## Background
A public agency equips vocational training centres and their production halls across the country. The halls load machine tools, stack parts on pallets and lay adhesive, and they need one general-purpose, floor-standing, six-axis industrial robot arm for all three jobs. The agency buys by open tender, 300 arms a year. The centres' own technicians maintain them, so work on the arm must need only hand tools and a hoist. The control cabinet is tendered separately.

## Goals
- Payload 20 kg, gripper included, with its centre of mass up to 150 mm in front of the tool face and 100 mm off the tool axis.
- Reach 1,840 mm, to the nearest 10 mm, from the base axis to the wrist centre.
- Top speeds, from the base outward, of at least 90, 90, 120, 150, 240 and 300°/s.
- Travel of at least ±150° at the base, ±160° in forearm roll, ±120° in wrist tilt and ±300° at the tool face.
- Repeatability ±0.1 mm.
- Two shifts a day, with lubricant renewed in place.

## Constraints
- Base within 600 x 500 mm, cable sockets included, held by M16 floor anchors.
- Mass no more than 300 kg.
- Halls at 0 to 40 °C with dust and coolant mist; protection IP54.
- Tools centre in a 31.5 mm H7 recess and are clocked by a 6 mm pin.
- The cabinet feeds 220 V servo motors through plugs at the base.
- ISO 10218-1 applies. The first three axes need mechanical stops that catch a full-speed run-on with full payload. Every axis needs a brake that can be released singly without drive power.
- Position must survive a power cut and the renewal of whatever preserves it.
- Any motor must be replaceable on the standing arm.

---

## What a stretched arm asks of its joints

I number the joints J1 to J6 from the floor. The tool face is 180 mm from the tilt axis, so the payload's centre can be √(330² + 100²) = 345 mm from it. That is 196 N x 0.345 m = 68 N m, plus about 9 N m for the tilt body and flange. J5 is rated at 87 N m and J4 at 84, so both carry the 77. J6 sees 196 N x 0.1 m = 20 N m against 26.

For the large joints I estimate 59 kg for the upper arm with its reducer outputs, 21 for the elbow, 17 for the forearm and 8 for what lies beyond. Held level, these and the payload give about 440 N m at J3 and 1,100 at J2. The drives are rated at 515 and 1,550, so I need no balancer.

The lengths follow from the reach. J2 stands 180 mm forward of J1, the upper arm is 730 mm, and the forearm is 920 mm with a 130 mm offset: 180 + 730 + √(920² + 130²) = 1,839 mm.

I consider a parallel link that keeps the J3 drive down at the shoulder. That drive weighs 17 kg, so moving it saves 17 x 9.81 x 0.73 = 122 N m at J2, about a ninth of the load. In return I get more bearings and a rod in the space behind the arm. The J3 motor goes in the elbow.

The second choice is a forked upper arm or a single-sided one. Single-sided, 66 kg hangs some 213 mm beside the arm's centre line and twists it by 138 N m. A closed box with 7 mm walls carries that at about 1 MPa. A fork would need a second bearing where the J2 and J3 motors lie, so I build one side only.

## Drives

J1 to J3 use cycloidal reducers, which take the shocks and the peaks of 2,450, 3,920 and 1,430 N m. J4 to J6 use strain-wave units, which are lighter and hollow or short. Overall ratios are 147, 145, 141, about 95, 101 and 80. At the drives' top speeds of 104, 104, 138, 168, 270 and 337°/s the motors turn at about 2,550, 2,510, 3,240, 2,650, 4,550 and 4,490 rpm. All but J4's then run above their rated speed, so the purchase specification states the top speed that each must reach, from 2,600 to 4,600 rpm, as well as the torque.

The J1 motor drives a 24 to 96 tooth pair ahead of its reducer. The pair has 0.16 mm of backlash at 96 mm radius. Divided by the 36.75 reduction that follows, it is 0.08 mm of total play at full reach. The pinion has its own bearing just above the teeth, which takes most of the tooth force off the motor shaft.

## Thirteen cables through turning joints

Each motor has a power and an encoder cable, and there is one earth lead to the upper arm. Outside the turret at 160 mm radius, 300° of base travel would need 840 mm of loop to pay out. I therefore keep the J1 axis hollow, which is why its motor stands 120 mm to the side. The 39 mm bundle rises through a 52 mm tube with a 42 mm acetal bush in each mouth. Acetal shrinks about 0.1 mm more than iron over 52 mm and 20 K, which is all its press grip, so each bush also has a bead that snaps into a groove.

Eight motor cables go on through the hollow upper arm, and four of them through J4's 26 mm sleeve. A coil in the forearm takes J4's twist. It also lets the wrist stand 120 mm off its flange, which bares the plugs of the wrist motors.

## A wrist that folds back

Tilt drives the wrist's shape. The fork ends in a 90° vee whose flanks pass 61 mm from the tool axis at 135°, and the tilt body's radius is 58 mm, so 3 mm remains. Both wrist motors lie across the forearm behind that vee and drive by belts. J5 has a 60 mm frame. A second 60 mm frame behind it would reach 237 mm from the tilt axis, past the tube flange at 232 mm. J6 therefore gets a 40 mm frame of 150 W, which its 20 N m allows. Its belt turns a cross shaft on the tilt axis, and a mitre pair leads the motion out to the tool.

## Iron behind, aluminium in front

At 300 a year I sand cast the housings and machine their seats. This asks for 1 to 2° of draft on most walls, 3 mm of stock and cores that can be held. Base, turret and upper arm are ductile iron. An aluminium upper arm of the same section would save about 21 kg, but only 70 N m at J2, and it would bend more than twice as far.

Further out the sum turns round, because each kilogram at the wrist centre costs J2 16 N m. Elbow, forearm tube, wrist housing and tilt body are A356, with the elbow and tube heat treated. The tube is 99 mm outside and 84 inside. Even J3's full peak gives 1,430 N m / 45,900 mm³ = 31 MPa.

Gears, shafts and stops are turned or milled steel, and flat pieces are laser cut. The pilots of the J2 and J3 reducers are fine bored in their castings. A pin clocks each link on the last; beside a close pilot it has a diamond head, so its radius may scatter. Motors, reducers, belts, bearings, seals and buffers are bought.

## When an axis runs into its end

A dog under the turret meets a buffered block on the base. J3 has a thick buffer at each end. J2 has a sleeved 28 mm pin, which I leave soft on purpose: it bends in a crash and is then renewed, which is meant to spare the arm and turret castings. I estimate 310 J at J2 and 230 J at J3, both still to be tested. J1's energy is still to be worked out.

## Building and servicing it

The reducer, ring and turret go together first, then onto the base, followed by the cable tube, the J1 and J2 motors, the upper arm, the elbow built on the bench, the tube and the wrist. The harness is pulled in before the wrist is bolted up. Every grease room has a way in and a way out. Motors come out with their gear or pulley, but any link that could fall must be propped first, since the brake leaves with the motor. For J5 and J6 the wrist is also drawn off its tube, to reach their plugs.

## Verdict

- **Payload:** met at rated torque on my mass estimates. J4 has the smallest share in hand, 7 of its 84 N m, so the wrist must be weighed and the sum redone before release; if it fails, J4 needs a stronger motor. With full load far out, the controller must limit acceleration. J2's peak of 3,920 N m exceeds the 2,450 N m tilting rating of J1's bearing, and J3's 1,430 exceeds J4's 580.
- **Reach:** met, 1,839 mm.
- **Speeds:** to be confirmed. The ratios give them, but five motors must be shown to run above their rated speed.
- **Travel:** met, with ±170, ±180, ±135 and ±360°. The 3 mm at full tilt must be checked on the first castings. The controller must keep the arm off the floor and its own base.
- **Repeatability:** to be tested.
- **Greasing in place:** met for the reducers and gears; the sealed bearings are greased for life. Life over two shifts is to be tested.
- **Base:** met, 529 x 440 mm with sockets, and eight 18 mm holes for the M16 anchors.
- **Mass:** about 260 kg estimated, to be weighed.
- **0 to 40 °C and IP54:** to be tested. The elbow is open to the rear, so its motors are bought sealed to IP65 with their plugs on, as are those of J1 and J2.
- **Tool face:** recess and pin holes met. The ten M6 threads lie on an 84 mm circle of my own, so a standard tool needs an adapter plate.
- **220 V and plugs:** met, with six 220 V motors fed through a power and a signal socket on the base.
- **ISO 10218-1:** to be assessed together with the cabinet, which holds the stop circuit.
- **Stops:** to be tested. The J2 pin and the J1 block are spent in a full crash. The pin's 5,400 N m also tilts J1's bearing, rated at 2,450, and J3's buffer gives 21 kN x 0.12 m = 2,500 N m, much of it through J4's 580. Whether both bearings survive must be worked out, and the stops softened if they don't. At 28 mm thick, the elbow's stop boss would bear up to 205 MPa in a corner against a strength of 230, which is too close for a casting that must catch the arm. I therefore make it 16 mm thicker behind the blow. Its foot grows from 37 to 53 mm, and my estimate falls to 205 x (37 / 53)² = 100 MPa. It is still inspected after a crash.
- **Brakes:** all six axes have one, each with its own contacts in the signal socket. Single release without drive power isn't met yet. It takes a release box that is to come with every arm and plug into that socket in place of the cabinet. It needs a button for each axis and its own 24 V battery for the 1 A that a brake draws at most, so that a trapped person can be freed in a power cut. It must also bear a warning to prop any link that would fall before its brake is opened. The model and its parts list still lack this box, so it must be added before release.
- **Position memory:** met. A battery feeds the encoders, whose 1 mA its two cells of about 2.4 Ah supply for some 4,800 h, and a spare socket takes the new pack before the old one is unplugged.
- **Motor replacement:** met, with the arm propped and, for J5 and J6, the wrist unbolted from the tube. Hex keys and a hoist do it. Whether hand pullers also change the bearings pressed onto shafts must be tried.

design.py (build123d, millimetres) builds the pieces and their assembly, and ends with product, the parts list, where each made piece names the folder of its shop programs. Its other words: bodies: what moves as one, the first standing still; joins: how the copies of a body hold; joints: a tree, each at 0 in the pose drawn; couples: gears, screws, belts and cables; cables: drawn only; order: each copy with the way it comes from, and how far; show: about six seconds of the product at work; stands: false if it is held, hung or bolted down; mounted: what a wall, door or bench holds; carries: the load of its use; yearly: how many are made in a year; spec: the ratings, loads, sizes and flows of such a product; drives: what moves each axis; tools: tool points with their payload. Part 1 of 5:

FILE: design.py
"""Six-axis general-purpose industrial arm: 20 kg payload, 1,840 mm reach to the wrist centre."""

import math
from collections import namedtuple
from functools import cache

from build123d import *


# ---------------------------------------------------------------- axes
J2_FORWARD, J2_HEIGHT = 180, 480
ARM_LENGTH, ELBOW_OFFSET, FOREARM_LENGTH, FLANGE_REACH = 730, 130, 920, 180
ARM_LEAN, FOREARM_RISE, FOREARM_ROLL = 24, 1, 7

# Link frames: X runs along the link, Z along its hinge toward the upper arm's side.
SHOULDER = Plane((-J2_FORWARD, 0, J2_HEIGHT), (1, 0, 0), (0, -1, 0))
ARM = SHOULDER.location * Rot(0, 0, 90 - ARM_LEAN)
ELBOW = ARM * Pos(ARM_LENGTH, 0, 0) * Rot(0, 0, ARM_LEAN - 90 - FOREARM_RISE)
WRIST = ELBOW * Pos(-FOREARM_LENGTH, ELBOW_OFFSET, 0) * Rot(-FOREARM_ROLL, 0, 0)

# ---------------------------------------------------------------- shop standards
DRAFT, STOCK = 1.5, 3  # on castings
PLAY, CLOSE_PLAY = 0.04, 0.02  # off the diameter of a spigot that slides into its H7 seat; the second where it centres gears
GRIP = 0.01  # of a bearing's inner ring on its k5 seat; every outer ring slides in an H7 bore
BREAK, CAST_BREAK = 0.3, 1  # of a cut edge that a hand can meet; the second where it follows a cast outline, which scatters
FLOAT = 0.1  # end play of a shaft between two bearings
PITCH = {3: 0.5, 4: 0.7, 5: 0.8, 6: 1, 8: 1.25, 10: 1.5, 12: 1.75}
TAP_DRILL = {3: 2.5, 4: 3.3, 5: 4.2, 6: 5, 8: 6.8, 10: 8.5, 12: 10.2}
CLEARANCE = {3: 3.4, 4: 4.5, 5: 5.5, 6: 6.6, 8: 9, 10: 11, 12: 13.5}
HEAD = {3: 5.5, 4: 7, 5: 8.5, 6: 10, 8: 13, 10: 16, 12: 18}
HEX_KEY = {3: 2.5, 4: 3, 5: 4, 6: 5, 8: 6, 10: 8, 12: 10}
CENTRE = ((0, 0),)

# Machined features. Each lies on a plane whose normal points out of the metal, toward the tool.
Flat = namedtuple("Flat", "name face box corner stock", defaults=(10, STOCK))  # a milled pad
Spot = namedtuple("Spot", "name face points d rough stock island", defaults=(0, STOCK, 0))  # a round seat face
Bore = namedtuple("Bore", "name face points d depth rough lead fit", defaults=(0, 0, False))  # rough: the hole that is there before
Spigot = namedtuple("Spigot", "name face points d height outside lead")
Slots = namedtuple("Slots", "name face ends width depth above", defaults=(0,))
Holes = namedtuple("Holes", "name face points d depth blind reamed lead", defaults=(False, False, 0))
Taps = namedtuple("Taps", "name face points size depth through lead", defaults=(0, 0))  # through: the wall that the tap drill passes
Mouths = namedtuple("Mouths", "name face points d lead", defaults=(BREAK,))  # countersinks where through holes come out
Rim = namedtuple("Rim", "name face outline")  # a chamfer round a milled face of a casting


def polar(radius, degrees, about=(0, 0)):
    return about[0] + radius * math.cos(math.radians(degrees)), about[1] + radius * math.sin(math.radians(degrees))


def circle_of(count, d, start=0, about=(0, 0)):
    return [polar(d / 2, start + 360 * k / count, about) for k in range(count)]


def clusters(count, d, start, spread):
    """Groups of holes on one circle; spread: their angles from the middle of a group."""
    return [polar(d / 2, start + 360 * k / count + a) for k in range(count) for a in spread]


def shifted(points, *centres):
    return [(x + u, y + v) for x, y in centres for u, v in points]


def point(d):
    """The length of a 140 degree drill point."""
    return d / 2 * math.tan(math.radians(20))


def up(z, on=Plane.XY):
    return Plane(on.origin + on.z_dir * z, on.x_dir, on.z_dir)


def down(z, on=Plane.XY):
    """The plane at z seen from below: its y runs the other way."""
    return Plane(on.origin + on.z_dir * z, on.x_dir, -on.z_dir)


def below(points):
    """Points of a plane, as its underside has them."""
    return [(x, -y) for x, y in points]


def radial(r, z, degrees=0, on=Plane.XY):
    """The plane that looks outward from a plane's normal, at radius r and height z."""
    return Plane(on.location * Plane((*polar(r, degrees), z), (0, 0, 1), (*polar(1, degrees), 0)).location)


def zero_hole(face):
    """One of a pair, one on each side of a joint; the two pins of a gauge enter them at the joint's zero"""
    return Holes("zero gauge", face, CENTRE, 4, 6, blind=True, reamed=True)


def both_mouths(holes):
    """Through holes with their edges broken at both ends."""
    return [holes._replace(lead=BREAK), Mouths(holes.name, down(-holes.depth, holes.face), below(holes.points), holes.d)]


def dowel_holes(face, dowel, depth=None):
    """Half as deep as the dowel is long, with a millimetre to spare."""
    return Holes("dowel", face, dowel.points if face.z_dir.Z > -0.5 else below(dowel.points), dowel.d, depth or dowel.length / 2 + 1, blind=True, reamed=True)


# ---------------------------------------------------------------- dowels that clock each link on the one before it
Dowel = namedtuple("Dowel", "d length points")
BASE_DOWEL, RING_DOWEL = Dowel(8, 16, [polar(70, 110)]), Dowel(8, 16, [polar(132, 295.5)])
J2_DOWEL, J3_DOWEL = Dowel(8, 16, [polar(86, 120)]), Dowel(8, 16, [polar(56, 120)])
ADAPTER_DOWEL, FOREARM_DOWEL = Dowel(6, 12, [(45, 0)]), Dowel(5, 10, [(0, 54)])
# Beside a close pilot or a second pin, a dowel has a diamond head: it bears round the axis only, so its distance from the axis may scatter
PIN_GRIP, PIN_PLAY = 0.02, {"g6": 0.01, "f7": 0.02}  # in H7 holes: of a locating pin's p6 shank, and of its head
PIN_LAND, PIN_WAIST = 0.3, 0.8  # of a diamond head, as shares of its diameter
Pin = namedtuple("Pin", "head fit puller", defaults=("g6", False))  # puller: a thread in its shank, by which it is drawn
DIAMOND, DOG_PIN = Pin("diamond"), Pin("round", "f7")  # both pins of the dog take its blow, so they are round, with more play

# ---------------------------------------------------------------- end stops: polyurethane buffers on sunk screws
Buffer = namedtuple("Buffer", "long wide thick screws")
J1_BUFFER, BUFFER_FLOOR = Buffer(52, 30, 8, ((9, 0), (31, 0))), 2.5
# At full speed with 20 kg, J3 brings 116 J, and 230 J with its rotor and the fall of its weight. Each of its buffers takes that in about half its thickness,
# the closing one at 21 kN and the opening one at 24 kN
CLOSING_BUFFER, OPENING_BUFFER = Buffer(30, 34, 48, ((15, -8), (15, 8))), Buffer(28, 16, 36, ((14, 0),))
# J2 brings 239 J, and 310 J with its rotor. Its stop is a sleeved pin in a socket of the arm, which holds the drive's 24 kN. In a crash it bends
# by some 11 degrees at 32 kN (5.4 kN m), and is renewed
J2_PIN_AT, J2_PIN_D, J2_PIN_TIP, J2_PIN_MOUTH, J2_PIN_DEPTH, J2_PIN_PLAY = (168, 0), 28, 72, 134, 50, 0.1
J2_SOCKET_D, J2_SLEEVE_D, J2_SLEEVE_LONG = 58, 48, 40
J1_RANGE, J2_BACK, J2_AHEAD, J3_CLOSING, J3_OPENING = 170, 80, 145, 80, 95  # J2 from upright, J3 from square
OVERTRAVEL = 2  # degrees from the end of a range to its stop

# ---------------------------------------------------------------- base
FOOT_CENTRE, FOOT_LENGTH, FOOT_WIDTH, FOOT_CORNER = 15, 486, 440, 70
FOOT_RELIEF, FOOT_TOP, FOOT_PAD_TOP = 2, 14, 16
ANCHORS = [(FOOT_CENTRE + sx * x, sy * y) for sx in (-1, 1) for sy in (-1, 1) for x, y in ((221, 162), (184, 200))]
CONE_FOOT_D, CONE_TOP_D, CONE_TOP, BASE_WALL = 368, 314, 130, 10
DECK_UNDER, J1_SEAT = 110, 138
BOX_FRONT, BOX_REAR, BOX_WIDTH, NECK_WIDTH, NECK_TOP = 187, 272, 260, 180, 118
BOX_FACE = Plane((BOX_REAR, 0, 68), (0, 1, 0), (1, 0, 0))
BOX_OPENING = (196, 80)
LID_SCREWS = [(x, y) for x in (-112, 0, 112) for y in (-50, 0, 50) if x or y]
STOP_SEAT, STOP_SCREW = 145, (247, 0)
STOP_SOCKET_TOP, STOP_SOCKET_DEPTH = 140, 26
J1_CARRIER_SCREWS = circle_of(9, 140, 10)
J1_PILOT_D, TUBE_SCREWS = 90, circle_of(4, 106, 45)
BASE_EARTH = Plane((232, -85, 40), (0, 1, 0), (1, 0, 0))  # on a boss in the connector box
BULKHEAD, BULKHEAD_SEAT, BULKHEAD_WAY = (166, 174), 176, 54  # shuts the connector box off from the drained room in the cone
FLOOR_D, FLOOR_THICK, FLOOR_SEAT, LEDGE_BORE, LEDGE_THICK = 348, 2, 7, 320, 9  # the plate that closes the cone from below
FLOOR_SCREWS, FLOOR_DRAINS = circle_of(6, 334, 30), circle_of(4, 120, 45)  # the drains lie inside the harness's loop
NICHE_ANGLE, NICHE_WIDTH, NICHE_FLOOR = 70, 44, 24  # J1 brings each ring screw over it, to be tightened or drawn
BASE_PLUG = Plane((0, -163, 118), (1, 0, 0), (0, -1, 0))
GREASE_STEP = 60  # the passage behind that plug is drilled in two steps

# ---------------------------------------------------------------- servo motors, each with brake and encoder
Motor = namedtuple("Motor", "frame length flange pilot pilot_high circle screw shaft shaft_long key wet")  # wet: its face closes a grease room
BIG_MOTOR = Motor(130, 300, 13, 110, 5, 145, 8, 22, 57, 6, True)  # J1 and J2
ELBOW_MOTOR = Motor(110, 165, 10, 95, 5, 130, 8, 19, 55, 6, True)  # J3
ROLL_MOTOR = Motor(60, 126, 7, 50, 3, 70, 5, 14, 30, 5, True)  # J4
TILT_MOTOR = ROLL_MOTOR._replace(wet=False)  # J5, with flying leads
TOOL_MOTOR = Motor(40, 120, 5, 30, 2.5, 46, 4, 8, 28, 3, False)  # J6, with flying leads
KEY_PROUD = 0.4  # the share of a DIN 6885 key that stands out of its shaft
KEYWAY_DEPTH = {3: 1.4, 5: 2.3, 6: 2.8}  # in a hub, by the key's width: t2 of DIN 6885
BRAKE_AT, ENCODER_AT = 0.64, 0.84  # shares of a motor's length

# ---------------------------------------------------------------- J1: ring, hollow cycloidal reducer, centre gear
RING_D, RING_TOP, RING_SPIGOT_D, RING_SPIGOT_HIGH = 282, 214, 236, 10
RING_SCREWS = circle_of(8, 266, 3)
RING_SCREWS_THROUGH = [RING_SCREWS[k] for k in (0, 3, 5, 6, 7)]  # these holes come out on top, and are plugged there; the others are blind
J1_CARRIER_D, J1_CARRIER_TOP, J1_CASE_D, J1_FLANGE_D, J1_FLANGE = 172, 211, 199, 250, (160, 182)
J1_CASE_SCREWS = circle_of(14, 233, 10)
J1_MODULE, J1_PINION_TEETH, J1_GEAR_TEETH, J1_REDUCTION = 2, 24, 96, 36.75
J1_GEAR_Z, J1_GEAR_WIDTH, J1_GEAR_PILOT_D, J1_GEAR_SCREWS = 242, 20, 80, circle_of(6, 110)
J1_BEARING, J1_BEARING_Z = (75, 95, 10), 270  # 6815
PINION_BEARING, PINION_BEARING_Z, PINION_SEAT_Z, TOWER_BORE = (35, 62, 14), 278, (273, 299), 66  # 6007
TUBE_D, TUBE_BORE, TUBE_TOP, TUBE_SEAL, TUBE_SEAL_Z = 60, 52, 315, (60, 75, 8), 282
BUSH_BORE, BUSH_LONG, BUSH_FLANGE, BUSH_GRIP = 42, 25, 3, 0.1  # an acetal bush in each mouth of the tube keeps the harness off the iron
# Acetal shrinks out of its grip in the cold, so each bush has a bead that snaps into a groove of the tube, from and to these depths
BEAD_D, BEAD_ROOM, BEAD_GROOVE_D, BEAD_GROOVE = 52.6, 0.2, 53, (20, 24)
J1_MOTOR_ANGLE, J1_MOTOR_SEAT = 69, 383
J1_MOTOR_AT = polar(J1_MODULE * (J1_PINION_TEETH + J1_GEAR_TEETH) / 2, J1_MOTOR_ANGLE)
J1_MOTOR = Plane((*J1_MOTOR_AT, J1_MOTOR_SEAT), (0, 1, 0), (0, 0, -1))

# ---------------------------------------------------------------- turret
DRUM_D, DRUM_TOP, SKIRT_D, SKIRT_TOP, CENTRE_BOSS_TOP = 322, 285, 354, 222, 298
CAM_LAND, CAM_LAND_FACE = (-81, 76), SKIRT_D / 2 + 1  # for a limit switch cam
CLAMP_PADS = [((-5, 382), (22, 382), 30), ((83, 313), (83, 337), 25)]  # for harness clamps: both centres and the width of each
SEAL_RECESS_D, SEAL_RECESS_FLOOR, DIMPLE_FLOOR = 92, 294, 281
NEAR_WALL, FAR_WALL = (54, 66), (-42, -54)  # toward the upper arm's side
HOUSING_D, HOUSING_NEAR, HOUSING_FAR = 286, 68, -50
SIDE = Plane.XZ
WALL_OUTLINE = [(-276, 376), (-156, 260), (141, 260), (141, 370, 70), (32, 467), (-78, 574), (-J2_FORWARD, J2_HEIGHT)]
DOG_SCREWS = [polar(169, 180 + a) for a in (-18, -6, 6, 18)]
DOG_DEPTH, DOG_REACH, DOG_NOSE = 40, 202, 18
DOG_DOWELS, DOG_SCREW_SUNK = Dowel(10, 20, [polar(153, 180 + a) for a in (-12, 12)]), 8.5
BRACKET_AT, BRACKET_ANGLE, BRACKET_FACE, BRACKET_WIDTH = (-248, 310), 227, 106, 26  # the front stop of J2
BRACKET_SIDE = radial(BRACKET_WIDTH / 2, 0, BRACKET_ANGLE - 90, SIDE.shift_origin(SIDE.from_local_coords(BRACKET_AT)))
BRACKET_BACK = Plane(BRACKET_SIDE.origin - BRACKET_SIDE.z_dir * BRACKET_WIDTH, -BRACKET_SIDE.z_dir, -BRACKET_SIDE.y_dir)
J1_OUTLET, J2_OUTLET, J3_OUTLET = [(110, -10)], [(0, -78)], [polar(66, 55)]  # where old grease leaves
TURRET_CLIP = Plane((-27, -NEAR_WALL[0], 440), (1, 0, 0), (0, 1, 0))
J1_LEAD_CLIP, J2_LEAD_CLIP = Plane((J1_MOTOR_AT[0] - 68, 150, 372), (0, 0, 1), (-1, 0, 0)), Plane((-55, 95, 296), (-1, 0, 0), (0, 0, 1))
BRIDGE_X, BRIDGE_WIDTH, BRIDGE_TOP = 54, 20, 349  # from wall to wall; it carries the gland over the cable tube
BRIDGE_SCREWS = [(BRIDGE_X, -18), (BRIDGE_X, 18)]
LIFTING_EYE, ZERO_RADIUS = (-J2_FORWARD, 649), 154  # the eye takes the M14 bolt of a lifting clevis
J2_ZERO_PIN, J3_ZERO_PIN = 15, (13, 6)  # the second is stepped
REAR_STOP_AT, REAR_STOP_FACE, REAR_STOP_CORNER = (9, 457), 100, (21, 490)

# ---------------------------------------------------------------- J2 and J3: three-crank cycloidal reducers
Cycloid = namedtuple("Cycloid", "flange_d body_d carrier_d seat flange spigot output motor_seat sleeve_d gear_d ratio")
J2_UNIT = Cycloid(268, 230, 205, 44, 20, 22, 130, -30, 40, 26, 145)
J3_UNIT = Cycloid(198, 166, 140, 76, 16, 16, 136, 36, 34, 22, 141)
J2_CASE_SCREWS, J3_CASE_SCREWS = circle_of(16, 250), circle_of(12, 182)
J2_HUB_M8 = clusters(3, 184, 60, (-32.5, -19.5, -6.5, 6.5, 19.5, 32.5))
J2_HUB_M12 = clusters(3, 140, 60, (-10, 10))
J3_HUB_M8 = clusters(3, 112, 60, (-16, 0, 16)) + circle_of(3, 82, 60)
J2_GREASE, J3_GREASE = [(70, 0)], [(52, 0)]

# ---------------------------------------------------------------- upper arm
ARM_CREASE, ARM_WALL, ARM_OUTER, ARM_INNER = 222, 7, 266, 160
ARM_STATIONS = (100, 150, 210, 300, 400, 470, 560, 640)
# Plan outlines: z, radius at the shoulder, half widths at the stations, radius at the elbow.
ARM_PLANS = [(120, 122, (94, 73, 56, 42, 36, 35, 42, 66), 90),
             (ARM_INNER - 2, 123, (103, 91, 79, 66, 59, 58, 62, 76), 91.5),
             (175, 123.5, (106, 97, 88, 77, 70, 69, 72, 78), 92),
             (ARM_CREASE, 124.5, (107.5, 99, 91, 81, 74, 72, 73.5, 79), 93),
             (ARM_OUTER + 2, 123, (88, 70, 61, 53, 47, 44, 42, 43), 60)]
ARM_BACK = [(-135, 157), (-100, 157, 120), (5, 201, 500), (128, ARM_OUTER, 60), (585, ARM_OUTER, 70), (690, 198, 500), (790, 166, 60), (835, 166)]
ARM_BELLY = [(835, 132), (640, 132, 30), (598, ARM_INNER, 60), (225, ARM_INNER, 60), (122, 126, 60), (-135, 126)]
J2_RECESS_D, J2_FLOOR, J2_PAD_TOP, J3_FLOOR, J3_PAD_TOP = 234, 149, 154, 163, 169
J3_RECESS_R, J3_RECESS_NOSE = 85, 606
J2_PAD = [(109, 0, 90), (103, 36, 80), (86, 66, 13), (60, 57, 20), (44, 38, 12), (58, 0, 40)]  # half of one pad
J3_PAD = [(73, 0, 60), (64, 30, 7), (51, 30, 7), (29, 15, 6)]
ARM_BOSSES, ARM_CABLE_HOLES, CABLE_HOLE_D = (181, 522), [(263, 0), (470, 0)], 50
ARM_EARTH, ARM_EARTH_Z = ARM_CABLE_HOLES[:1], 235  # on a boss inside, reached through the first cable hole
ARM_GLAND_SCREWS, ARM_GLAND_THICK = [(0, -34), (0, 34)], 5
J3_ZERO_AT = (-120, 3)  # in the elbow; the arm's lug lies over it when the forearm is square
J3_LUG_HOLE = (ARM_LENGTH + J3_ZERO_AT[1], -J3_ZERO_AT[0])
J3_STRIKER, J3_STRIKER_TIP, J3_STRIKER_THICK = (102, 138), 96, 28  # from and to where along the elbow's boss
OPEN_STRIKER, OPEN_STRIKER_TIP, OPEN_STRIKER_THICK = (84, 99), 103, 32  # from and to which radius: it passes inside the elbow's boss and over the case screws

# ---------------------------------------------------------------- elbow housing and J4
ELBOW_FACE, ELBOW_RING_D, ELBOW_WALL, BARREL_D, BARREL_TOP = -167, 162, 10, 212, 92
# Sections: x, lowest and highest y, far and near z, z of the lowest line, fullness of the near lower quarter.
ELBOW_ROWS = [(-160, 51, 209, -79, 79, 0, 0.71), (-150, 12, 210, -79.5, 79, 30, 1.2), (-132, -25, 211, -80, 79, 50, 2), (-100, -60, 211, -80, 79, 54, 2.4), (-62, -85, 211, -80, 79, 54, 2.4),
              (-20, -101, 211, -80, 79, 52, 2.4), (20, -101, 211, -80, 79, 52, 2.4), (60, -83, 211, -80, 79, 52, 2.4), (97, -36, 211, -80, 79, 52, 2.4)]
ELBOW_BACK = [(-104, 213), (-70, 204), (-54, 187), (-40, 170), (-12, 157), (22, 139), (50, 115), (75, 82), (96, 34)]
ELBOW_RIM = -18  # the far side is open behind the J4 motor's seat
ELBOW_WEB, J3_MOTOR_WAY = (78, 87), 154  # the web between the two motors ties the J4 seat to the J3 barrel
ELBOW_LIP = [(-70, -26), (-58, -15, 40), (-24, -1, 60), (50, -1)]  # the shell ends in a flat rim under the J3 motor
J3_MOTOR_TURN = 35  # its sockets look up and back
J4 = Plane((ELBOW_FACE, ELBOW_OFFSET, 0), (0, 0, -1), (-1, 0, 0))  # z runs out along the forearm, x toward the motor
J4_CASE_D, J4_CASE_LONG, J4_OUTPUT, J4_PILOT_D, J4_BORE, J4_REDUCTION = 144, 53, 55, 100, 36, 50
J4_BRIM, J4_SCREW_SUNK = 7, 4
J4_WEB = 19  # of the output, so that its threads are blind
J4_CASE_SCREWS, J4_OUTPUT_SCREWS, J4_GEAR_SCREWS = circle_of(12, 134, 15), circle_of(8, 74, 22.5), circle_of(6, 44)
J4_MODULE, J4_PINION_TEETH, J4_GEAR_TEETH, J4_GEAR_Z, J4_GEAR_WIDTH = 1.25, 28, 52, -55, 12
J4_MOTOR_AT, J4_MOTOR_SEAT = (J4_MODULE * (J4_PINION_TEETH + J4_GEAR_TEETH) / 2, 0), -102
J4_SCREW_BOSS = 17  # from the motor's seat; bosses keep its screws out of the grease
J4_GREASE = [(-16, -28), (-16, 28)]
SLEEVE_SEAL = (32, 40, 7)
ELBOW_CLIP = Plane((*polar(109, 315), 64), (0, 0, -1), (*polar(1, 315), 0))
ELBOW_CLIP_TURN = 45  # the J3 loop comes up into it from the far side
ELBOW_STOP, ELBOW_STOP_WIDTH, ELBOW_STOP_TOP = (102, 137), 28, 123  # from and to which radius
ELBOW_STOP_BACK = 16  # so much thicker on the side away from the buffer, which halves the stress at its foot
# The blend at its foot: z, inner radius, how far it flares outward, under and over the boss, and its corners
ELBOW_STOP_FOOT = [(56, 98, -2, 0, 12, 10), (72, 98, 2, 6, 11, 10), (80, 99, 3, 6, 7, 8), (86, 100, 1.5, 3.5, 3.5, 6), (95, 101.5, 0, 0.5, 0.5, 4)]
ELBOW_STOP_RIB = 54  # inside the shell, from this z, a rib leads the boss's blow to the web between the motors
# The opening stop of J3 is a steel block on the reducer's flange, under two case screws whose plain shanks cross the joint
OPEN_STOP_ANGLE, OPEN_STOP_SPAN, OPEN_STOP_HIGH, OPEN_STOP_SEATS = 9, 57, 38, (30, 15)
OPEN_STOP_R, OPEN_STOP_WIDTH, OPEN_STOP_NOSE = math.hypot(*J3_CASE_SCREWS[0]), 16, OPENING_BUFFER.thick / 2
OPEN_STOP = Plane((0, 0, J3_UNIT.seat + J3_UNIT.flange), polar(1, OPEN_STOP_ANGLE), (0, 0, 1))
OPEN_STOP_SCREWS = [polar(OPEN_STOP_R, 360 * k / len(J3_CASE_SCREWS) - OPEN_STOP_ANGLE) for k in (1, 2)]
ADAPTER_FACE, ADAPTER_PILOT_D, SLEEVE_D, SLEEVE_BORE, SLEEVE_LONG = 80, 56, 32, 26, 185
SLEEVE_GRIP = 0.04  # of the sleeve in the adapter

# ---------------------------------------------------------------- forearm tube
FOREARM_D, FOREARM_BORE, FOREARM_FLANGE_D, FOREARM_SEAT_D = 99, 84, 124, 90
FOREARM_SPIGOT_D = FOREARM_SEAT_D - 0.1  # the seats are milled round, and a dowel clocks each flange
FOREARM_FLANGES, RIB_LENGTHS, RIB_COUNT = (18, 12), (90, 82), 8  # at the elbow, at the wrist
FOREARM_SCREWS = clusters(RIB_COUNT, 112, 22.5, (-9, 9))
SPOT_FACE = 1  # under the heads of those screws
FOREARM_SEAL = 94  # bore of the face O-ring in each flange
WRIST_FACE, WRIST_PILOT = 232, 4
TUBE_LENGTH = FOREARM_LENGTH + ELBOW_FACE - ADAPTER_FACE - WRIST_FACE

# ---------------------------------------------------------------- wrist
FORK_R, FORK_GAP, FORK_WEB, FORK_RIM, FORK_ROOM_R = 62, 66, 78, 100, 50
NEAR_COVER, FAR_COVER = 142, 172  # between the centres of a cover's round ends
COVER_HIGH, COVER_PAD_R, COVER_PAD_HIGH, COVER_SCREW_R = 10, 46, 15, 56
COVER_REBATE_R, COVER_REBATE, COVER_GASKET_THICK = 60, 1.4, 2  # a foam gasket is squeezed in it when the rim seats
MOTOR_ROOM, WINDOW_CORNER = 2, 8  # round each wrist motor in its milled window; its slots take half of it
CROTCH = 61  # from the J6 axis at full tilt
TILT_PLATE_SCREWS = [(104, -32), (104, 32), (148, -38), (148, 38)]
TOOL_PLATE_SCREWS = [(160, -34), (160, 34), (186, -34), (186, 34)]
PULLEY_TEETH, BELT_PITCH, PULLEY_D, BELT_WIDTH, BELT_Z, PULLEY_END = 20, 5, 30.7, 9, 87.5, 107  # HTD 5M
GROOVE_DEPTH, GROOVE_RADIUS, TIP_RADIUS = 2.15, 1.65, 0.55  # HTD 5M
BELTS, PLATE_THICK, RETAINER_THICK = (390, 495), 5, 2  # of J5 and J6
TILT_MOTOR_X, TOOL_MOTOR_X = ((belt - PULLEY_TEETH * BELT_PITCH) / 2 for belt in BELTS)
WAVE_FLANGE_D, WAVE_BODY_D, WAVE_PILOT_D, WAVE_OUTPUT_D, WAVE_OUTPUT = 116, 98, 90, 80, 28  # size 25 units of J5 and J6
WAVE_CASE_SCREWS, WAVE_OUTPUT_SCREWS, WAVE_DOWELS = circle_of(12, 107, 15), clusters(2, 54, 90, (-34, 0, 34)), [(27, 0), (-27, 0)]
WAVE_PIN_D, WAVE_PIN_HEAD = 6, 7  # the pins are pressed into the fork and the tool flange, and their heads slide into the reducers
J5_PIN_LENGTH, TOOL_DOWEL = FORK_WEB - FORK_GAP + WAVE_PIN_HEAD, Dowel(WAVE_PIN_D, 2 * WAVE_PIN_HEAD, WAVE_DOWELS[:1])
J5_REDUCTION, J6_REDUCTION = 100, 80
J5_SEAT = FORK_GAP - WAVE_OUTPUT
TOOL_FLANGE_D, TOOL_FLANGE_THICK, TOOL_RECESS_D, TOOL_HOLES = 108, 19, 31.5, circle_of(10, 84, 10)
J6_SEAT = FLANGE_REACH - TOOL_FLANGE_THICK - WAVE_OUTPUT
J6 = Plane((0, 0, 0), (0, 0, -1), (-1, 0, 0))  # z runs out to the tool
FAR = down(0)  # z runs out through the far arm of the fork
TILT_ROWS = [(-109, -57, 57, -57, 57, 0, 0.71), (-96, -55.5, 55.5, -55.5, 54, 0, 0.71), (-80, -51.5, 51.5, -52, 46, 0, 0.71), (-60, -49.5, 49.5, -50, 39.5, 0, 0.71), (-30, -49, 49, -48, 35, 0, 0.71), (0, -48, 48, -46, 33, 0, 0.71)]
CARTRIDGE_D, CARTRIDGE_FROM, CARTRIDGE_SEAT, CARTRIDGE_END, CARTRIDGE_SCREWS = 45, 34, 62, 80, circle_of(4, 54, 45)
SHAFT_D, SHAFT_BEARING, FORK_BEARING = 12, (12, 28, 8), (65, 85, 10)  # 6001 and 6813
END_D, END_KEY, COLLAR_D = 10, (3, 12), 16  # of the wrist's shafts; the keys are DIN 6885 A
J5_SHAFT_SEAL, CROSS_SHAFT_SEAL, CARTRIDGE_SEAL_Z = (COLLAR_D, 28, 7), (COLLAR_D, 24, 7), 54
END_WASHER, END_GAP = (4.3, 15, 1.5), 0.5  # clamps a hub on its shaft, which ends short of it
MITRE_MODULE, MITRE_TEETH = 1.5, 24
PULLEY_SCREW_Z, FLAT_DEPTH = 102.5, 0.8  # the flat drives a wave generator
NOSE_BEARING, NOSE_BEARING_Z = (8, 24, 8), 12  # 628, in the output of the J6 reducer, centres its wave generator
CAM_BEARING, CAM_BEARING_Z = (SHAFT_D, 24, 6), 11  # 6901, in the output of the J5 reducer, centres its wave generator
# The bracket of the J5 and J6 couplers stands on the wrist's end wall and reaches into the tube
TONGUE_THICK, TONGUE_AT, EAR_TIP, TONGUE_LONG, EAR_SCREWS = 4, 12, 36, 112, [(29, -9), (29, 9)]
COUPLER_Z, COUPLER_LONG, COUPLER_HIGH, COUPLER_SCREWS, WRIST_CLIP_Z = 52, 30, 14, [(0, -17), (0, 17)], 106

# ---------------------------------------------------------------- connector plate
LID_SIZE, LID_THICK, GASKET_THICK = (244, 116), 4, 1.5
GASKET_FITTED = 1.25
SOCKETS, SOCKET_CUTOUT, SOCKET_SCREWS = [(-29, 0), (29, 0)], (36, 66), [(x, y) for x in (-16, 16) for y in (-41.5, 41.5)]  # housing size 10B
BOARD_AT, BOARD_SIZE, BOARD_THICK, BOARD_HOLES, STANDOFF_LONG = (-76, 0), (32, 62), 1.6, [(x, y) for x in (-11.5, 11.5) for y in (-26.5, 26.5)], 12
BATTERY_AT, BATTERY_SCREWS = (76, 0), [(0, -32), (0, 32)]

# ---------------------------------------------------------------- strain relief
RELIEF_SIZE, RELIEF_THICK, RELIEF_DEPTH, RELIEF_SCREWS = (126, 72), 3, 90, [(-55.5, 0), (55.5, 0)]
GLAND_D, GLAND_FLATS, GLAND_SPREAD = 56, 52, 1.3  # its holes stand so much further apart than the cables of the bundle
GLAND_FLANGE_D, RELIEF_GASKET_THICK = 60, 6  # a foam ring round the gland seals the relief plate to the bulkhead
EARTH_BAR_AT, EARTH_BAR_SCREWS = (41, 0), [(0, -27), (0, 27)]
# Diameter and place in the bundle of each motor's power and encoder cable, and of the earth lead to the upper arm.
LANES = {"J1": [(9, (11.6, -8.2)), (5, (11.6, 1.6))], "J2": [(10, (-13.6, -3.2)), (5, (-10.4, 5.8))], "J3": [(8, (-4.4, -4.3)), (5, (-7.5, 1.5))], "J4": [(6, (2.3, -6.7)), (5, (7.2, -2.4))],
         "J5": [(6, (6, 3.1)), (5, (2.3, 7.3))], "J6": [(6, (-1.4, 3.1)), (5, (2.3, -1.1))], "earth": [(4, (-5.7, 5.8))]}
WRIST_LANE = (2.3, 3.1)  # the middle of the four cables that go on to the wrist
BUNDLE_D, TRUNK_D, BRANCH_D = 39, 22, 15  # in their braided sleeves: all thirteen cables, the nine to the arm, and a motor's two or the wrist's four
CLIP_THICK, CLIP_SCREW = 2, {TRUNK_D: 6, BRANCH_D: 5}

# ---------------------------------------------------------------- J1 stop
STOP_BLOCK = (184, 214, 260)  # nose, back of the head, tail
STOP_BLOCK_HIGH, STOP_TAIL_HIGH, STOP_HEAD_WIDTH, STOP_TAIL_WIDTH = 61, 35, 22, 28
# The head goes on down as a tongue in a socket of the base. In a crash at full speed it bends at about 30 kN, and the block is renewed
STOP_TONGUE = ((STOP_BLOCK[0] + STOP_HEAD_WIDTH / 2, 0), (STOP_BLOCK[1] - STOP_HEAD_WIDTH / 2, 0))
STOP_TONGUE_LONG = STOP_SEAT - STOP_SOCKET_TOP + STOP_SOCKET_DEPTH - 1


# ================================================================ sketches and features
def outline(*corners):
    """A closed sketch through (x, y) or (x, y, corner radius)."""
    with BuildSketch() as sketch:
        turn = sum(a[0] * b[1] - a[1] * b[0] for a, b in zip(corners, corners[1:] + corners[:1]))
        Polygon(*[c[:2] for c in corners[:: 1 if turn > 0 else -1]], align=None)
        for x, y, radius in (c for c in corners if len(c) == 3 and c[2]):
            fillet(sketch.vertices().sort_by_distance((x, y, 0))[0], radius)
    return sketch.sketch


def block(x0, y0, x1, y1, radius=0):
    return outline((x0, y0, radius), (x1, y0, radius), (x1, y1, radius), (x0, y1, radius))


def disc(d, *points):
    with BuildSketch() as sketch:
        with Locations(*(points or CENTRE)):
            Circle(d / 2)
    return sketch.sketch


def oblong(a, b, width):
    """A slot between two centres."""
    with BuildSketch() as sketch:
        SlotCenterPoint(((a[0] + b[0]) / 2, (a[1] + b[1]) / 2), b, width)
    return sketch.sketch


def slab(sketch, z0, z1, on=Plane.XY, draft=0, mode=Mode.ADD):
    """Extrudes a sketch from z0 to z1 over a plane; with draft it narrows toward z1."""
    start = Plane(on.origin + on.z_dir * z0, on.x_dir, on.z_dir).location * sketch
    if z1 < z0:
        start = [-face for face in start.faces()]
    extrude(start, amount=abs(z1 - z0), dir=on.z_dir * (1 if z1 > z0 else -1), taper=draft, mode=mode)


def turned(profile, on=Plane.XY, mode=Mode.ADD):
    """Revolves a profile of (diameter, z) or (diameter, z, corner radius) about a plane's normal."""
    half = outline(*[(p[0] / 2, *p[1:]) for p in profile])
    revolve((on.location * Plane.XZ.location * half).faces(), Axis(on.origin, on.z_dir), mode=mode)


def machine(*features):
    """Cuts machined features from the part that is being built."""
    cutters = []
    for f in features:
        with BuildPart(mode=Mode.PRIVATE) as cutter:
            if isinstance(f, Flat):
                slab(block(*f.box, f.corner), 0, f.stock + 1)
            elif isinstance(f, Slots):
                for a, b in f.ends:
                    slab(oblong(a, b, f.width), -f.depth, f.above)
            elif isinstance(f, Rim):
                beyond = Face(f.outline.face().outer_wire().offset_2d(1, Kind.INTERSECTION))
                slab(beyond, -CAST_BREAK - 1, 1)
                slab(beyond, -CAST_BREAK - 1, 1, draft=45, mode=Mode.SUBTRACT)
            else:
                turned(swept_by_tool(f))
        cutters += [solid.moved(f.face.location * Pos(x, y)) for x, y in getattr(f, "points", CENTRE) for solid in cutter.solids()]
    add(cutters, mode=Mode.SUBTRACT)


def swept_by_tool(f):
    """The profile that a round feature takes away."""
    if isinstance(f, Spot):
        return [(f.island, 0), (f.d, 0), (f.d, f.stock + 1), (f.island, f.stock + 1)]
    if isinstance(f, Spigot):
        return [(f.d, -f.height), (f.outside, -f.height), (f.outside, 0), (f.d - 2 * f.lead, 0), (f.d, -f.lead)]
    d = f.size if isinstance(f, Taps) else f.d
    mouth = [(d + 2 * f.lead, 0), (d, -f.lead)] if f.lead else [(d, 0)]
    if isinstance(f, Mouths):
        return [(0, 0), mouth[0], (0, -d / 2 - f.lead)]
    if isinstance(f, Taps):
        core = TAP_DRILL[d]
        if f.through and f.through <= f.depth:
            return [(0, 0), *mouth, (d, -f.depth), (0, -f.depth)]
        end = f.through or f.depth + 2 * PITCH[d]
        return [(0, 0), *mouth, (d, -f.depth), (core, -f.depth), (core, -end), (0, -end - (0 if f.through else point(core)))]
    return [(0, 0), *mouth, (d, -f.depth), (0, -f.depth - (point(d) if isinstance(f, Holes) and f.blind else 0))]


def section(x, y0, y1, z0, z1, keel, full, side):
    """The outline across X at x, in four conic quarters that lean in by the draft. It is widest at y = side."""
    lean = math.tan(math.radians(DRAFT))
    quarters = [((y1, 0), (side, z1), 0.71), ((y0, keel), (side, z1), full), ((y0, keel), (side, z0), 0.71), ((y1, 0), (side, z0), 0.71)]
    return Wire([Edge.make_bezier(*[(x, *p) for p in (a, (a[0] - math.copysign(lean * (b[1] - a[1]), a[0] - side), b[1]), b)[::(-1) ** k]], weights=[1, weight, 1]) for k, (a, b, weight) in enumerate(quarters)])


def even(rows, count):
    """Rows at even steps, on curves that pass through the given ones without overshoot."""
    steps = [math.hypot(b[0] - a[0], max(abs(v - u) for u, v in zip(a[1:5], b[1:5]))) for a, b in zip(rows, rows[1:])]
    rates = [[(v - u) / h for u, v in zip(a, b)] for a, b, h in zip(rows, rows[1:], steps)]
    slopes = [rates[0], *([2 * p * q / (p + q) if p * q > 0 else 0 for p, q in zip(a, b)] for a, b in zip(rates, rates[1:])), rates[-1]]
    out = []
    for i in range(count):
        s, k = i * sum(steps) / (count - 1), 0
        while k < len(steps) - 1 and s > steps[k]:
            s, k = s - steps[k], k + 1
        t, h = s / steps[k], steps[k]
        out.append([(1 + 2 * t) * (1 - t) ** 2 * a + t * (1 - t) ** 2 * h * p + t * t * (3 - 2 * t) * b + t * t * (t - 1) * h * q for a, b, p, q in zip(rows[k], rows[k + 1], slopes[k], slopes[k + 1])])
    return out


def sculpted(rows, side=0, wall=0, count=12):
    """A smooth solid along X through rows of sections; with wall, the room inside it."""
    def slope(k, i):
        a, b = rows[max(k - 1, 0)], rows[min(k + 1, len(rows) - 1)]
        return (b[i] - a[i]) / (b[0] - a[0])

    rows = [(r[0], *(r[i] + wall * math.hypot(1, slope(k, i)) * (1 if i % 2 else -1) for i in range(1, 5)), r[5] - wall / 2 * bool(r[5]), r[6]) for k, r in enumerate(rows)]
    return Solid.make_loft([section(*r, side) for r in even(rows, count)])


def parted(sketch, z0, z1, on=Plane.XY, draft=DRAFT):
    """A cast boss that narrows both ways from the parting."""
    slab(sketch, 0, z0, on, draft)
    slab(sketch, 0, z1, on, draft)


def about(face, at):
    return Plane(face.from_local_coords(at), face.x_dir, face.z_dir)


def motor_holes(motor, at=(0, 0), turn=0):
    return circle_of(4, motor.circle, 45 + turn, at)


def motor_seat(name, face, at, motor, web, across, thread, turn=0):
    """Face, pilot bore and blind threads for a servo motor."""
    cored = motor.pilot - 2 * STOCK
    return [Spot(f"{name} motor seat", face, [at], across, cored),
            Bore(f"{name} motor pilot", face, [at], motor.pilot, web, cored, 0.5, True),
            Taps(f"{name} motor screws", face, motor_holes(motor, at, turn), motor.screw, thread)]


# ================================================================ base
BULKHEAD_FACE = up(BULKHEAD_SEAT - BOX_REAR, BOX_FACE)


def corner_pads(inner_x, inner_y, reach):
    """A rectangle over each corner of the foot plate."""
    far_x, far_y = FOOT_LENGTH / 2 + reach, FOOT_WIDTH / 2 + reach
    return [(*sorted((FOOT_CENTRE + sx * inner_x, FOOT_CENTRE + sx * far_x)), *sorted((sy * inner_y, sy * far_y))) for sx in (-1, 1) for sy in (-1, 1)]


def foot_outline(inset=0):
    return block(FOOT_CENTRE - FOOT_LENGTH / 2 + inset, inset - FOOT_WIDTH / 2, FOOT_CENTRE + FOOT_LENGTH / 2 - inset, FOOT_WIDTH / 2 - inset, FOOT_CORNER - inset)


def foot_pads(inner_x, inner_y, inset):
    with BuildSketch() as pads:
        for x0, x1, y0, y1 in corner_pads(inner_x, inner_y, 20):
            add(block(x0, y0, x1, y1, 6))
        add(foot_outline(inset), mode=Mode.INTERSECT)
    return pads.sketch


def neck_blend(side):
    """The strip in the corner between the cone and the neck."""
    ends = []
    for z, d, half in ((FOOT_TOP - 1, CONE_FOOT_D - 2, NECK_WIDTH / 2 + 2), (NECK_TOP - 1, CONE_TOP_D + 2, NECK_WIDTH / 2 - 1)):
        angle = math.degrees(math.asin(2 * half / d))
        corners = [polar(d / 2 - 1, angle + 8), (polar(d / 2, angle)[0] + 16, half), polar(d / 2 - 6, angle - 3)]
        ends.append(Wire.make_polygon([(x, side * y, z) for x, y in corners]))
    return Solid.make_loft(ends, ruled=True)


def niche(width):
    return oblong(polar(math.hypot(*RING_SCREWS[0]), NICHE_ANGLE), polar(CONE_FOOT_D / 2, NICHE_ANGLE), width)


@cache
def base_form():
    """The outside of the casting, with stock on its seats. It parts under the foot plate."""
    with BuildPart() as base:
        slab(foot_outline(), FOOT_RELIEF, FOOT_TOP, draft=DRAFT)
        slab(foot_pads(85, 105, 0), FOOT_RELIEF, -STOCK, draft=DRAFT)
        slab(foot_pads(165, 148, 0.5), FOOT_TOP, FOOT_PAD_TOP, draft=DRAFT)
        turned([(0, 8), (CONE_FOOT_D + 16, 8), (CONE_FOOT_D + 16, FOOT_TOP), (CONE_FOOT_D - 2, FOOT_TOP, 9), (CONE_TOP_D + 3, CONE_TOP - 12, 30), (CONE_TOP_D, CONE_TOP, 3), (296, CONE_TOP),
                (290, CONE_TOP - 4), (190, CONE_TOP - 4), (184, J1_SEAT + STOCK), (0, J1_SEAT + STOCK)])
        slab(block(120, -NECK_WIDTH / 2 - 3, BOX_FRONT + 20, NECK_WIDTH / 2 + 3), 8, NECK_TOP, draft=DRAFT)
        with BuildPart():
            slab(block(BOX_FRONT - 2, -BOX_WIDTH / 2 - 2, BOX_REAR + 4.6, BOX_WIDTH / 2 + 2, 6), FOOT_RELIEF, CONE_TOP, draft=1.1)
            fillet(edges().group_by(Axis.Z)[-1], 3)
        slab(block(STOP_BLOCK[0] - 10, -26, STOP_BLOCK[1] + 10, 26, 10), NECK_TOP - 2, STOP_SOCKET_TOP, draft=3)  # socket of the stop block
        turned([(0, CONE_TOP - 2), (46, CONE_TOP - 2), (44, CONE_TOP + 7, 2), (27, CONE_TOP + 7, 1.5), (25, STOP_SEAT + 2), (0, STOP_SEAT + 2)], about(Plane.XY, STOP_SCREW))
        for side in (-1, 1):
            slab(block(208, side * 82 - 14, 248, side * 82 + 14, 4), CONE_TOP - 2, CONE_TOP + 17, draft=6)
        slab(block(-11, -163, 11, -150, 2), 92, CONE_TOP - 1)  # pad for the grease plug
        roots = base.edges().filter_by_position(Axis.Z, FOOT_TOP - 0.01, FOOT_TOP + 0.01).filter_by_position(Axis.X, 130, BOX_REAR)
        fillet(roots.filter_by_position(Axis.Y, -BOX_WIDTH / 2 - 5, BOX_WIDTH / 2 + 5), 3)
        add([neck_blend(side) for side in (-1, 1)])
        slab(niche(NICHE_WIDTH + 4), CONE_TOP + 1, NICHE_FLOOR, draft=1, mode=Mode.SUBTRACT)
    return base.part

@cache
def base_room():
    """The cored room for the harness: cone, neck and connector box."""
    with BuildPart() as room:
        turned([(0, -10), (CONE_FOOT_D - 2 * BASE_WALL + 12, -10), (CONE_TOP_D - 2 * BASE_WALL + 4, DECK_UNDER + 4, 10), (176, DECK_UNDER + 4), (168, DECK_UNDER - STOCK), (J1_PILOT_D - 8, DECK_UNDER - STOCK),
                (J1_PILOT_D - 8, J1_SEAT + 10), (0, J1_SEAT + 10)])
        slab(block(-9, -160, 9, -70), DECK_UNDER - 1, J1_SEAT, mode=Mode.SUBTRACT)  # rib round the grease passage
        slab(block(-NECK_WIDTH / 2 + BASE_WALL, -57, NECK_WIDTH / 2 - BASE_WALL, 39, 8), -170, -60, BOX_FACE)
        slab(block(-BOX_WIDTH / 2 + BASE_WALL + 1, -57, BOX_WIDTH / 2 - BASE_WALL - 1, 52, 8), BOX_FRONT + BASE_WALL + 1 - BOX_REAR, -14, BOX_FACE)
        slab(block(-BOX_OPENING[0] / 2, -BOX_OPENING[1] / 2, BOX_OPENING[0] / 2, BOX_OPENING[1] / 2, 10), -20, 12, BOX_FACE)
        slab(block(STOP_BLOCK[0] - 10, -26, STOP_BLOCK[1] + 10, 26, 10), 107, CONE_TOP, mode=Mode.SUBTRACT)  # under the stop's socket
        slab(niche(NICHE_WIDTH + 2 * BASE_WALL), NICHE_FLOOR - BASE_WALL, CONE_TOP, mode=Mode.SUBTRACT)
        slab(disc(CONE_FOOT_D) - disc(LEDGE_BORE), FLOOR_SEAT - STOCK, FLOOR_SEAT + LEDGE_THICK, mode=Mode.SUBTRACT)
        slab(block(BULKHEAD[0], -NECK_WIDTH / 2, BULKHEAD[1], NECK_WIDTH / 2), FLOOR_SEAT, DECK_UNDER, mode=Mode.SUBTRACT)
        slab(disc(RELIEF_SIZE[1] + 2), -4, STOCK, BULKHEAD_FACE, mode=Mode.SUBTRACT)
        slab(disc(BULKHEAD_WAY), -20, 10, BULKHEAD_FACE)
        slab(block(-9, -40, 9, 9, 8), -40, 0, BASE_EARTH, mode=Mode.SUBTRACT)
    return room.part


BASE_FEATURES = [
    *[Flat("foot", down(0), (x0, y0, x1, y1), 25) for x0, x1, y0, y1 in corner_pads(25, 85, 12)],
    Spot("seat of the carrier screws", down(DECK_UNDER), CENTRE, 180, J1_PILOT_D - 8),
    Bore("tube O-ring", down(DECK_UNDER), CENTRE, J1_PILOT_D + 6.4, 2, J1_PILOT_D - 8),
    Taps("cable tube screws", down(DECK_UNDER), below(TUBE_SCREWS), 5, 10),
    Spot("floor plate seat", down(FLOOR_SEAT), CENTRE, FLOOR_D + 2, LEDGE_BORE),
    Taps("floor plate screws", down(FLOOR_SEAT), FLOOR_SCREWS, 5, LEDGE_THICK, LEDGE_THICK),
    Spot("J1 reducer seat", up(J1_SEAT), CENTRE, 200, J1_PILOT_D - 8),
    Bore("J1 pilot bore", up(J1_SEAT), CENTRE, J1_PILOT_D, J1_SEAT - DECK_UNDER, J1_PILOT_D - 8, 1, True),
    Holes("J1 carrier screws", up(J1_SEAT), J1_CARRIER_SCREWS, CLEARANCE[12], J1_SEAT - DECK_UNDER),
    dowel_holes(up(J1_SEAT), BASE_DOWEL, BASE_DOWEL.length / 2),
    Spot("stop seat", up(STOP_SEAT), [STOP_SCREW], 36, 0, 2),
    Taps("stop screw", up(STOP_SEAT), [STOP_SCREW], 12, 26, 26),
    Slots("stop socket", up(STOP_SOCKET_TOP), [STOP_TONGUE], STOP_HEAD_WIDTH, STOP_SOCKET_DEPTH, 1),
    zero_hole(radial(CONE_TOP_D / 2 + 1.5, CONE_TOP - 8, 90)),
    *both_mouths(Holes("anchor holes for M16", up(FOOT_PAD_TOP), ANCHORS, 18, FOOT_PAD_TOP)),
    Flat("lid face", BOX_FACE, (-190, -85, 190, 80), 25, 5),
    Rim("lid face", BOX_FACE, outline(*[(side * half, z - BOX_FACE.origin.Z) for side in (-1, 1) for half, z in ((BOX_WIDTH / 2 + 2, FOOT_RELIEF), (BOX_WIDTH / 2 - 0.5, CONE_TOP))[::side]])),
    Taps("lid screws", BOX_FACE, LID_SCREWS, 5, 9),
    Spot("relief gasket seat", BULKHEAD_FACE, CENTRE, RELIEF_SIZE[1] + 4, BULKHEAD_WAY),
    Taps("earth screw", BASE_EARTH, CENTRE, 6, 12),
    Taps("grease plug", BASE_PLUG, CENTRE, 10, 13, lead=BREAK),
    Holes("grease way", BASE_PLUG, CENTRE, TAP_DRILL[10], GREASE_STEP, blind=True),
    Holes("grease passage", up(-GREASE_STEP, BASE_PLUG), CENTRE, 6.8, -BASE_PLUG.origin.Y - GREASE_STEP - J1_PILOT_D / 2 + 1),
]


def make_base():
    with BuildPart() as base:
        add(base_form())
        add(base_room(), mode=Mode.SUBTRACT)
        machine(*BASE_FEATURES)
    return base.part


# ================================================================ turret
REAR_STOP_SLOPE = 180 + J2_AHEAD - J2_BACK - BRACKET_ANGLE  # the arm's pin meets both stops at the same slant


def bracket_outline():
    half = BRACKET_WIDTH / 2
    return Pos(*BRACKET_AT) * Rot(0, 0, BRACKET_ANGLE) * outline((-41, -half, 2), (half, -half, 2), (half, half, 2), (-56, half, 2))


def wall_run_out():
    """The wedge in which the front edge of the near wall dies out on the drum."""
    r, z = DRUM_D / 2, DRUM_TOP - 8
    ends = [(radial(0, 0, angle + 90).location * outline((z - low, r - 5), (z, r + proud), (z + 4, r - 5))).face().outer_wire() for angle, proud, low in ((202, 10, 14), (222, 1.5, 3))]
    return Solid.make_loft(ends, ruled=True)


@cache
def turret_form():
    """The outside of the casting, with stock on its seats. It parts on the middle plane."""
    housing = (-J2_FORWARD, J2_HEIGHT)
    with BuildPart() as turret:
        parted(outline(*WALL_OUTLINE), FAR_WALL[1], NEAR_WALL[1], SIDE, 1)
        slab(outline((-259, 377), (-164, DRUM_TOP - 2), (160, DRUM_TOP - 2), (160, 620), (-J2_FORWARD, 620), housing), FAR_WALL[0], NEAR_WALL[0], SIDE, mode=Mode.SUBTRACT)
        for x0, x1, top in ((-44, 43, 341), (-121, -76, 333)):
            slab(outline((x0, 272), (x1, 272), (x1, top, 20), (x0, top, 20)), NEAR_WALL[1] + 1, 40, SIDE, 2, Mode.SUBTRACT)
        slab(outline((-129, 272), (-68, 272), (-68, 341, 27), (-129, 341, 27)), NEAR_WALL[1] + 1, NEAR_WALL[1] - 4, SIDE, 2, Mode.SUBTRACT)  # rim of the small window
        slab(outline((-112, 272), (-28, 272), (-28, 335, 20), (-112, 335, 20)), FAR_WALL[1] - 1, -40, SIDE, 2, Mode.SUBTRACT)  # way for the J2 leads
        slab(outline((-42, J1_MOTOR_SEAT - 2, 8), (160, J1_MOTOR_SEAT - 2), (160, 620), (-42, 620)), FAR_WALL[1] - 1, -40, SIDE, 2, Mode.SUBTRACT)
        turned([(0, HOUSING_FAR), (HOUSING_D - 4, HOUSING_FAR, 7), (HOUSING_D, 0), (HOUSING_D - 3, HOUSING_NEAR), (0, HOUSING_NEAR)], SHOULDER)
        turned([(0, RING_TOP - STOCK), (SKIRT_D, RING_TOP - STOCK), (SKIRT_D, SKIRT_TOP - 1, 2), (DRUM_D, SKIRT_TOP + 1, 4), (DRUM_D, DRUM_TOP - 1, 4), (116, DRUM_TOP + 3, 4), (110, CENTRE_BOSS_TOP, 2),
                (SEAL_RECESS_D, CENTRE_BOSS_TOP), (SEAL_RECESS_D - 2, SEAL_RECESS_FLOOR), (0, SEAL_RECESS_FLOOR)])
        slab(block(CAM_LAND[0], RING_TOP - STOCK, CAM_LAND[1], SKIRT_TOP - 0.5), 130, CAM_LAND_FACE, SIDE, 0.6)
        x, y = J1_MOTOR_AT
        slab(outline((x - 40, 45), (x + 40, 45), (x + 40, y + 42, 39), (x - 40, y + 42, 39)), DRUM_TOP - 20, J1_MOTOR_SEAT - 14)  # tower of the J1 motor
        slab(block(x - 68, y - 68, x + 68, y + 68, 12), J1_MOTOR_SEAT - 22, J1_MOTOR_SEAT - 2)
        slab(block(x - 68, y - 68, x + 68, y + 68, 40), J1_MOTOR_SEAT - 3, J1_MOTOR_SEAT + STOCK)
        parted(outline((-J2_FORWARD - 31, 610), (-J2_FORWARD + 31, 610), (-J2_FORWARD + 14, 666, 4), (-J2_FORWARD - 14, 666, 4)), -4, 18, SIDE)  # lifting eye
        slab(bracket_outline(), 42, BRACKET_FACE, SIDE)
        slab(outline((14, 31), (43, 31), (43, 12)), -18, -8, BRACKET_SIDE)  # its gusset
        slab(outline((-2, 46), (-2, BRACKET_FACE - 4), (30, NEAR_WALL[1]), (30, NEAR_WALL[0])), -36, 4, BRACKET_BACK)  # and the buttress behind it
        top = polar(-56, REAR_STOP_SLOPE, REAR_STOP_CORNER)
        slab(outline((top[0], 435, 3), (REAR_STOP_CORNER[0], 435, 3), (*REAR_STOP_CORNER, 3), (*top, 3)), NEAR_WALL[0] + 1, REAR_STOP_FACE, SIDE, 1)  # the rear stop of J2
        slab(disc(20), -12, 0, J2_LEAD_CLIP, 5)
        slab(disc(36, (-J2_FORWARD, J2_HEIGHT - ZERO_RADIUS - 2)), NEAR_WALL[0] + 1, 74, SIDE, 3)  # zero pin boss
        for a, b, width in CLAMP_PADS:
            slab(oblong(a, b, width), NEAR_WALL[1] - 1, NEAR_WALL[1] + 5, SIDE, 12)
        slab(block(BRIDGE_X - BRIDGE_WIDTH / 2, BRIDGE_TOP - 10, BRIDGE_X + BRIDGE_WIDTH / 2, BRIDGE_TOP, 2), FAR_WALL[0] - 1, NEAR_WALL[0] + 1, SIDE)
        slab(disc(15, *RING_SCREWS_THROUGH), DRUM_TOP + 2, DIMPLE_FLOOR, draft=10, mode=Mode.SUBTRACT)  # dimples where the ring screws' holes come out
        for x, y in DOG_SCREWS:
            slab(disc(12, (x * 0.965, y * 0.965)), SKIRT_TOP + 3, 249, mode=Mode.SUBTRACT)
        turned([(0, HOUSING_FAR - 10), (266, HOUSING_FAR - 10), (262, 14, 5), (224, 14, 5), (192, J2_UNIT.motor_seat - STOCK, 3), (0, J2_UNIT.motor_seat - STOCK)], SHOULDER, Mode.SUBTRACT)
        for z in (NEAR_WALL[1], FAR_WALL[1]):
            roots = turret.edges().filter_by(GeomType.HYPERBOLA).filter_by_position(Axis.Z, DRUM_TOP - 1.5, DRUM_TOP + 4)
            fillet(roots.filter_by_position(Axis.Y, -z - 1, -z + 1), 5)
        add(wall_run_out())
    return turret.part


@cache
def turret_rooms():
    """The cored grease rooms of the J1 gears and of the J2 reducer."""
    with BuildPart() as gears:
        turned([(0, RING_TOP - 22), (RING_SPIGOT_D - 2 * STOCK, RING_TOP - 22), (RING_SPIGOT_D - 2 * STOCK, RING_TOP + 14), (DRUM_D - 22, RING_TOP + 14, 5), (DRUM_D - 22, DRUM_TOP - 11, 5), (126, DRUM_TOP - 10), (118, J1_BEARING_Z - STOCK),
                (J1_BEARING[1] - 2 * STOCK, J1_BEARING_Z - STOCK), (J1_BEARING[1] - 2 * STOCK, J1_BEARING_Z + 7), (TUBE_D + 9, J1_BEARING_Z + 7), (TUBE_D + 9, TUBE_TOP + 4), (0, TUBE_TOP + 4)])
        slab(disc(20, *RING_SCREWS), SKIRT_TOP, DRUM_TOP, mode=Mode.SUBTRACT)
        for x, y in RING_SCREWS:
            slab(oblong((x, y), (x * 1.15, y * 1.15), 10), SKIRT_TOP, DRUM_TOP, mode=Mode.SUBTRACT)
        cored = PINION_BEARING[1] - 2 * STOCK
        turned([(0, J1_GEAR_Z - 10), (cored, J1_GEAR_Z - 10), (cored, PINION_SEAT_Z[1] - 8), (TOWER_BORE, PINION_SEAT_Z[1] + 2), (TOWER_BORE, J1_MOTOR_SEAT - 10), (BIG_MOTOR.pilot - 2 * STOCK, J1_MOTOR_SEAT - 4),
                (BIG_MOTOR.pilot - 2 * STOCK, J1_MOTOR_SEAT + 15), (0, J1_MOTOR_SEAT + 15)], about(Plane.XY, J1_MOTOR_AT))
    unit, pilot = J2_UNIT, BIG_MOTOR.pilot - 2 * STOCK
    with BuildPart() as reducer:
        turned([(0, 80), (unit.flange_d + 5, 80), (unit.flange_d + 5, unit.seat + STOCK), (unit.body_d - 2 * STOCK, unit.seat + STOCK), (unit.body_d - 2 * STOCK, 23), (204, 19), (170, unit.motor_seat + 16, 4),
                (pilot, unit.motor_seat + 16), (pilot, -45), (0, -45)], SHOULDER)
        slab(disc(18, *motor_holes(BIG_MOTOR)), unit.motor_seat, unit.motor_seat + 21, SHOULDER, mode=Mode.SUBTRACT)  # bosses keep the motor's screws out of the grease
    return gears.part, reducer.part


TURRET_FEATURES = [
    Spot("J2 flange seat", up(J2_UNIT.seat, SHOULDER), CENTRE, J2_UNIT.flange_d + 1, J2_UNIT.body_d - 2 * STOCK),
    Bore("J2 reducer pilot", up(J2_UNIT.seat, SHOULDER), CENTRE, J2_UNIT.body_d, J2_UNIT.spigot + 1, J2_UNIT.body_d - 2 * STOCK, 1, True),
    Taps("J2 case screws", up(J2_UNIT.seat, SHOULDER), J2_CASE_SCREWS, 10, 24, 32),
    Taps("front stop", up(BRACKET_FACE, SIDE), [BRACKET_AT], 10, 16, lead=BREAK),  # this and the next two take the blocks and switches that narrow J2's range
    Taps("switch screws", BRACKET_SIDE, [(52, 14), (74, 14)], 6, 10, lead=BREAK),
    Taps("rear stop", up(REAR_STOP_FACE, SIDE), [REAR_STOP_AT], 12, 20, REAR_STOP_FACE - NEAR_WALL[0], BREAK),
    Holes("zero pin hole", up(74, SIDE), [(-J2_FORWARD, J2_HEIGHT - ZERO_RADIUS)], J2_ZERO_PIN, 74 - NEAR_WALL[0], reamed=True, lead=BREAK),
    *both_mouths(Holes("lifting eye", up(18, SIDE), [LIFTING_EYE], 15, 22)),
    *motor_seat("J2", down(J2_UNIT.motor_seat, SHOULDER), (0, 0), BIG_MOTOR, 16, 204, 14),
    Taps("J2 grease outlet", down(J2_UNIT.motor_seat, SHOULDER), J2_OUTLET, 6, 10, 16),
    Taps("harness clip", TURRET_CLIP, CENTRE, CLIP_SCREW[TRUNK_D], 12),
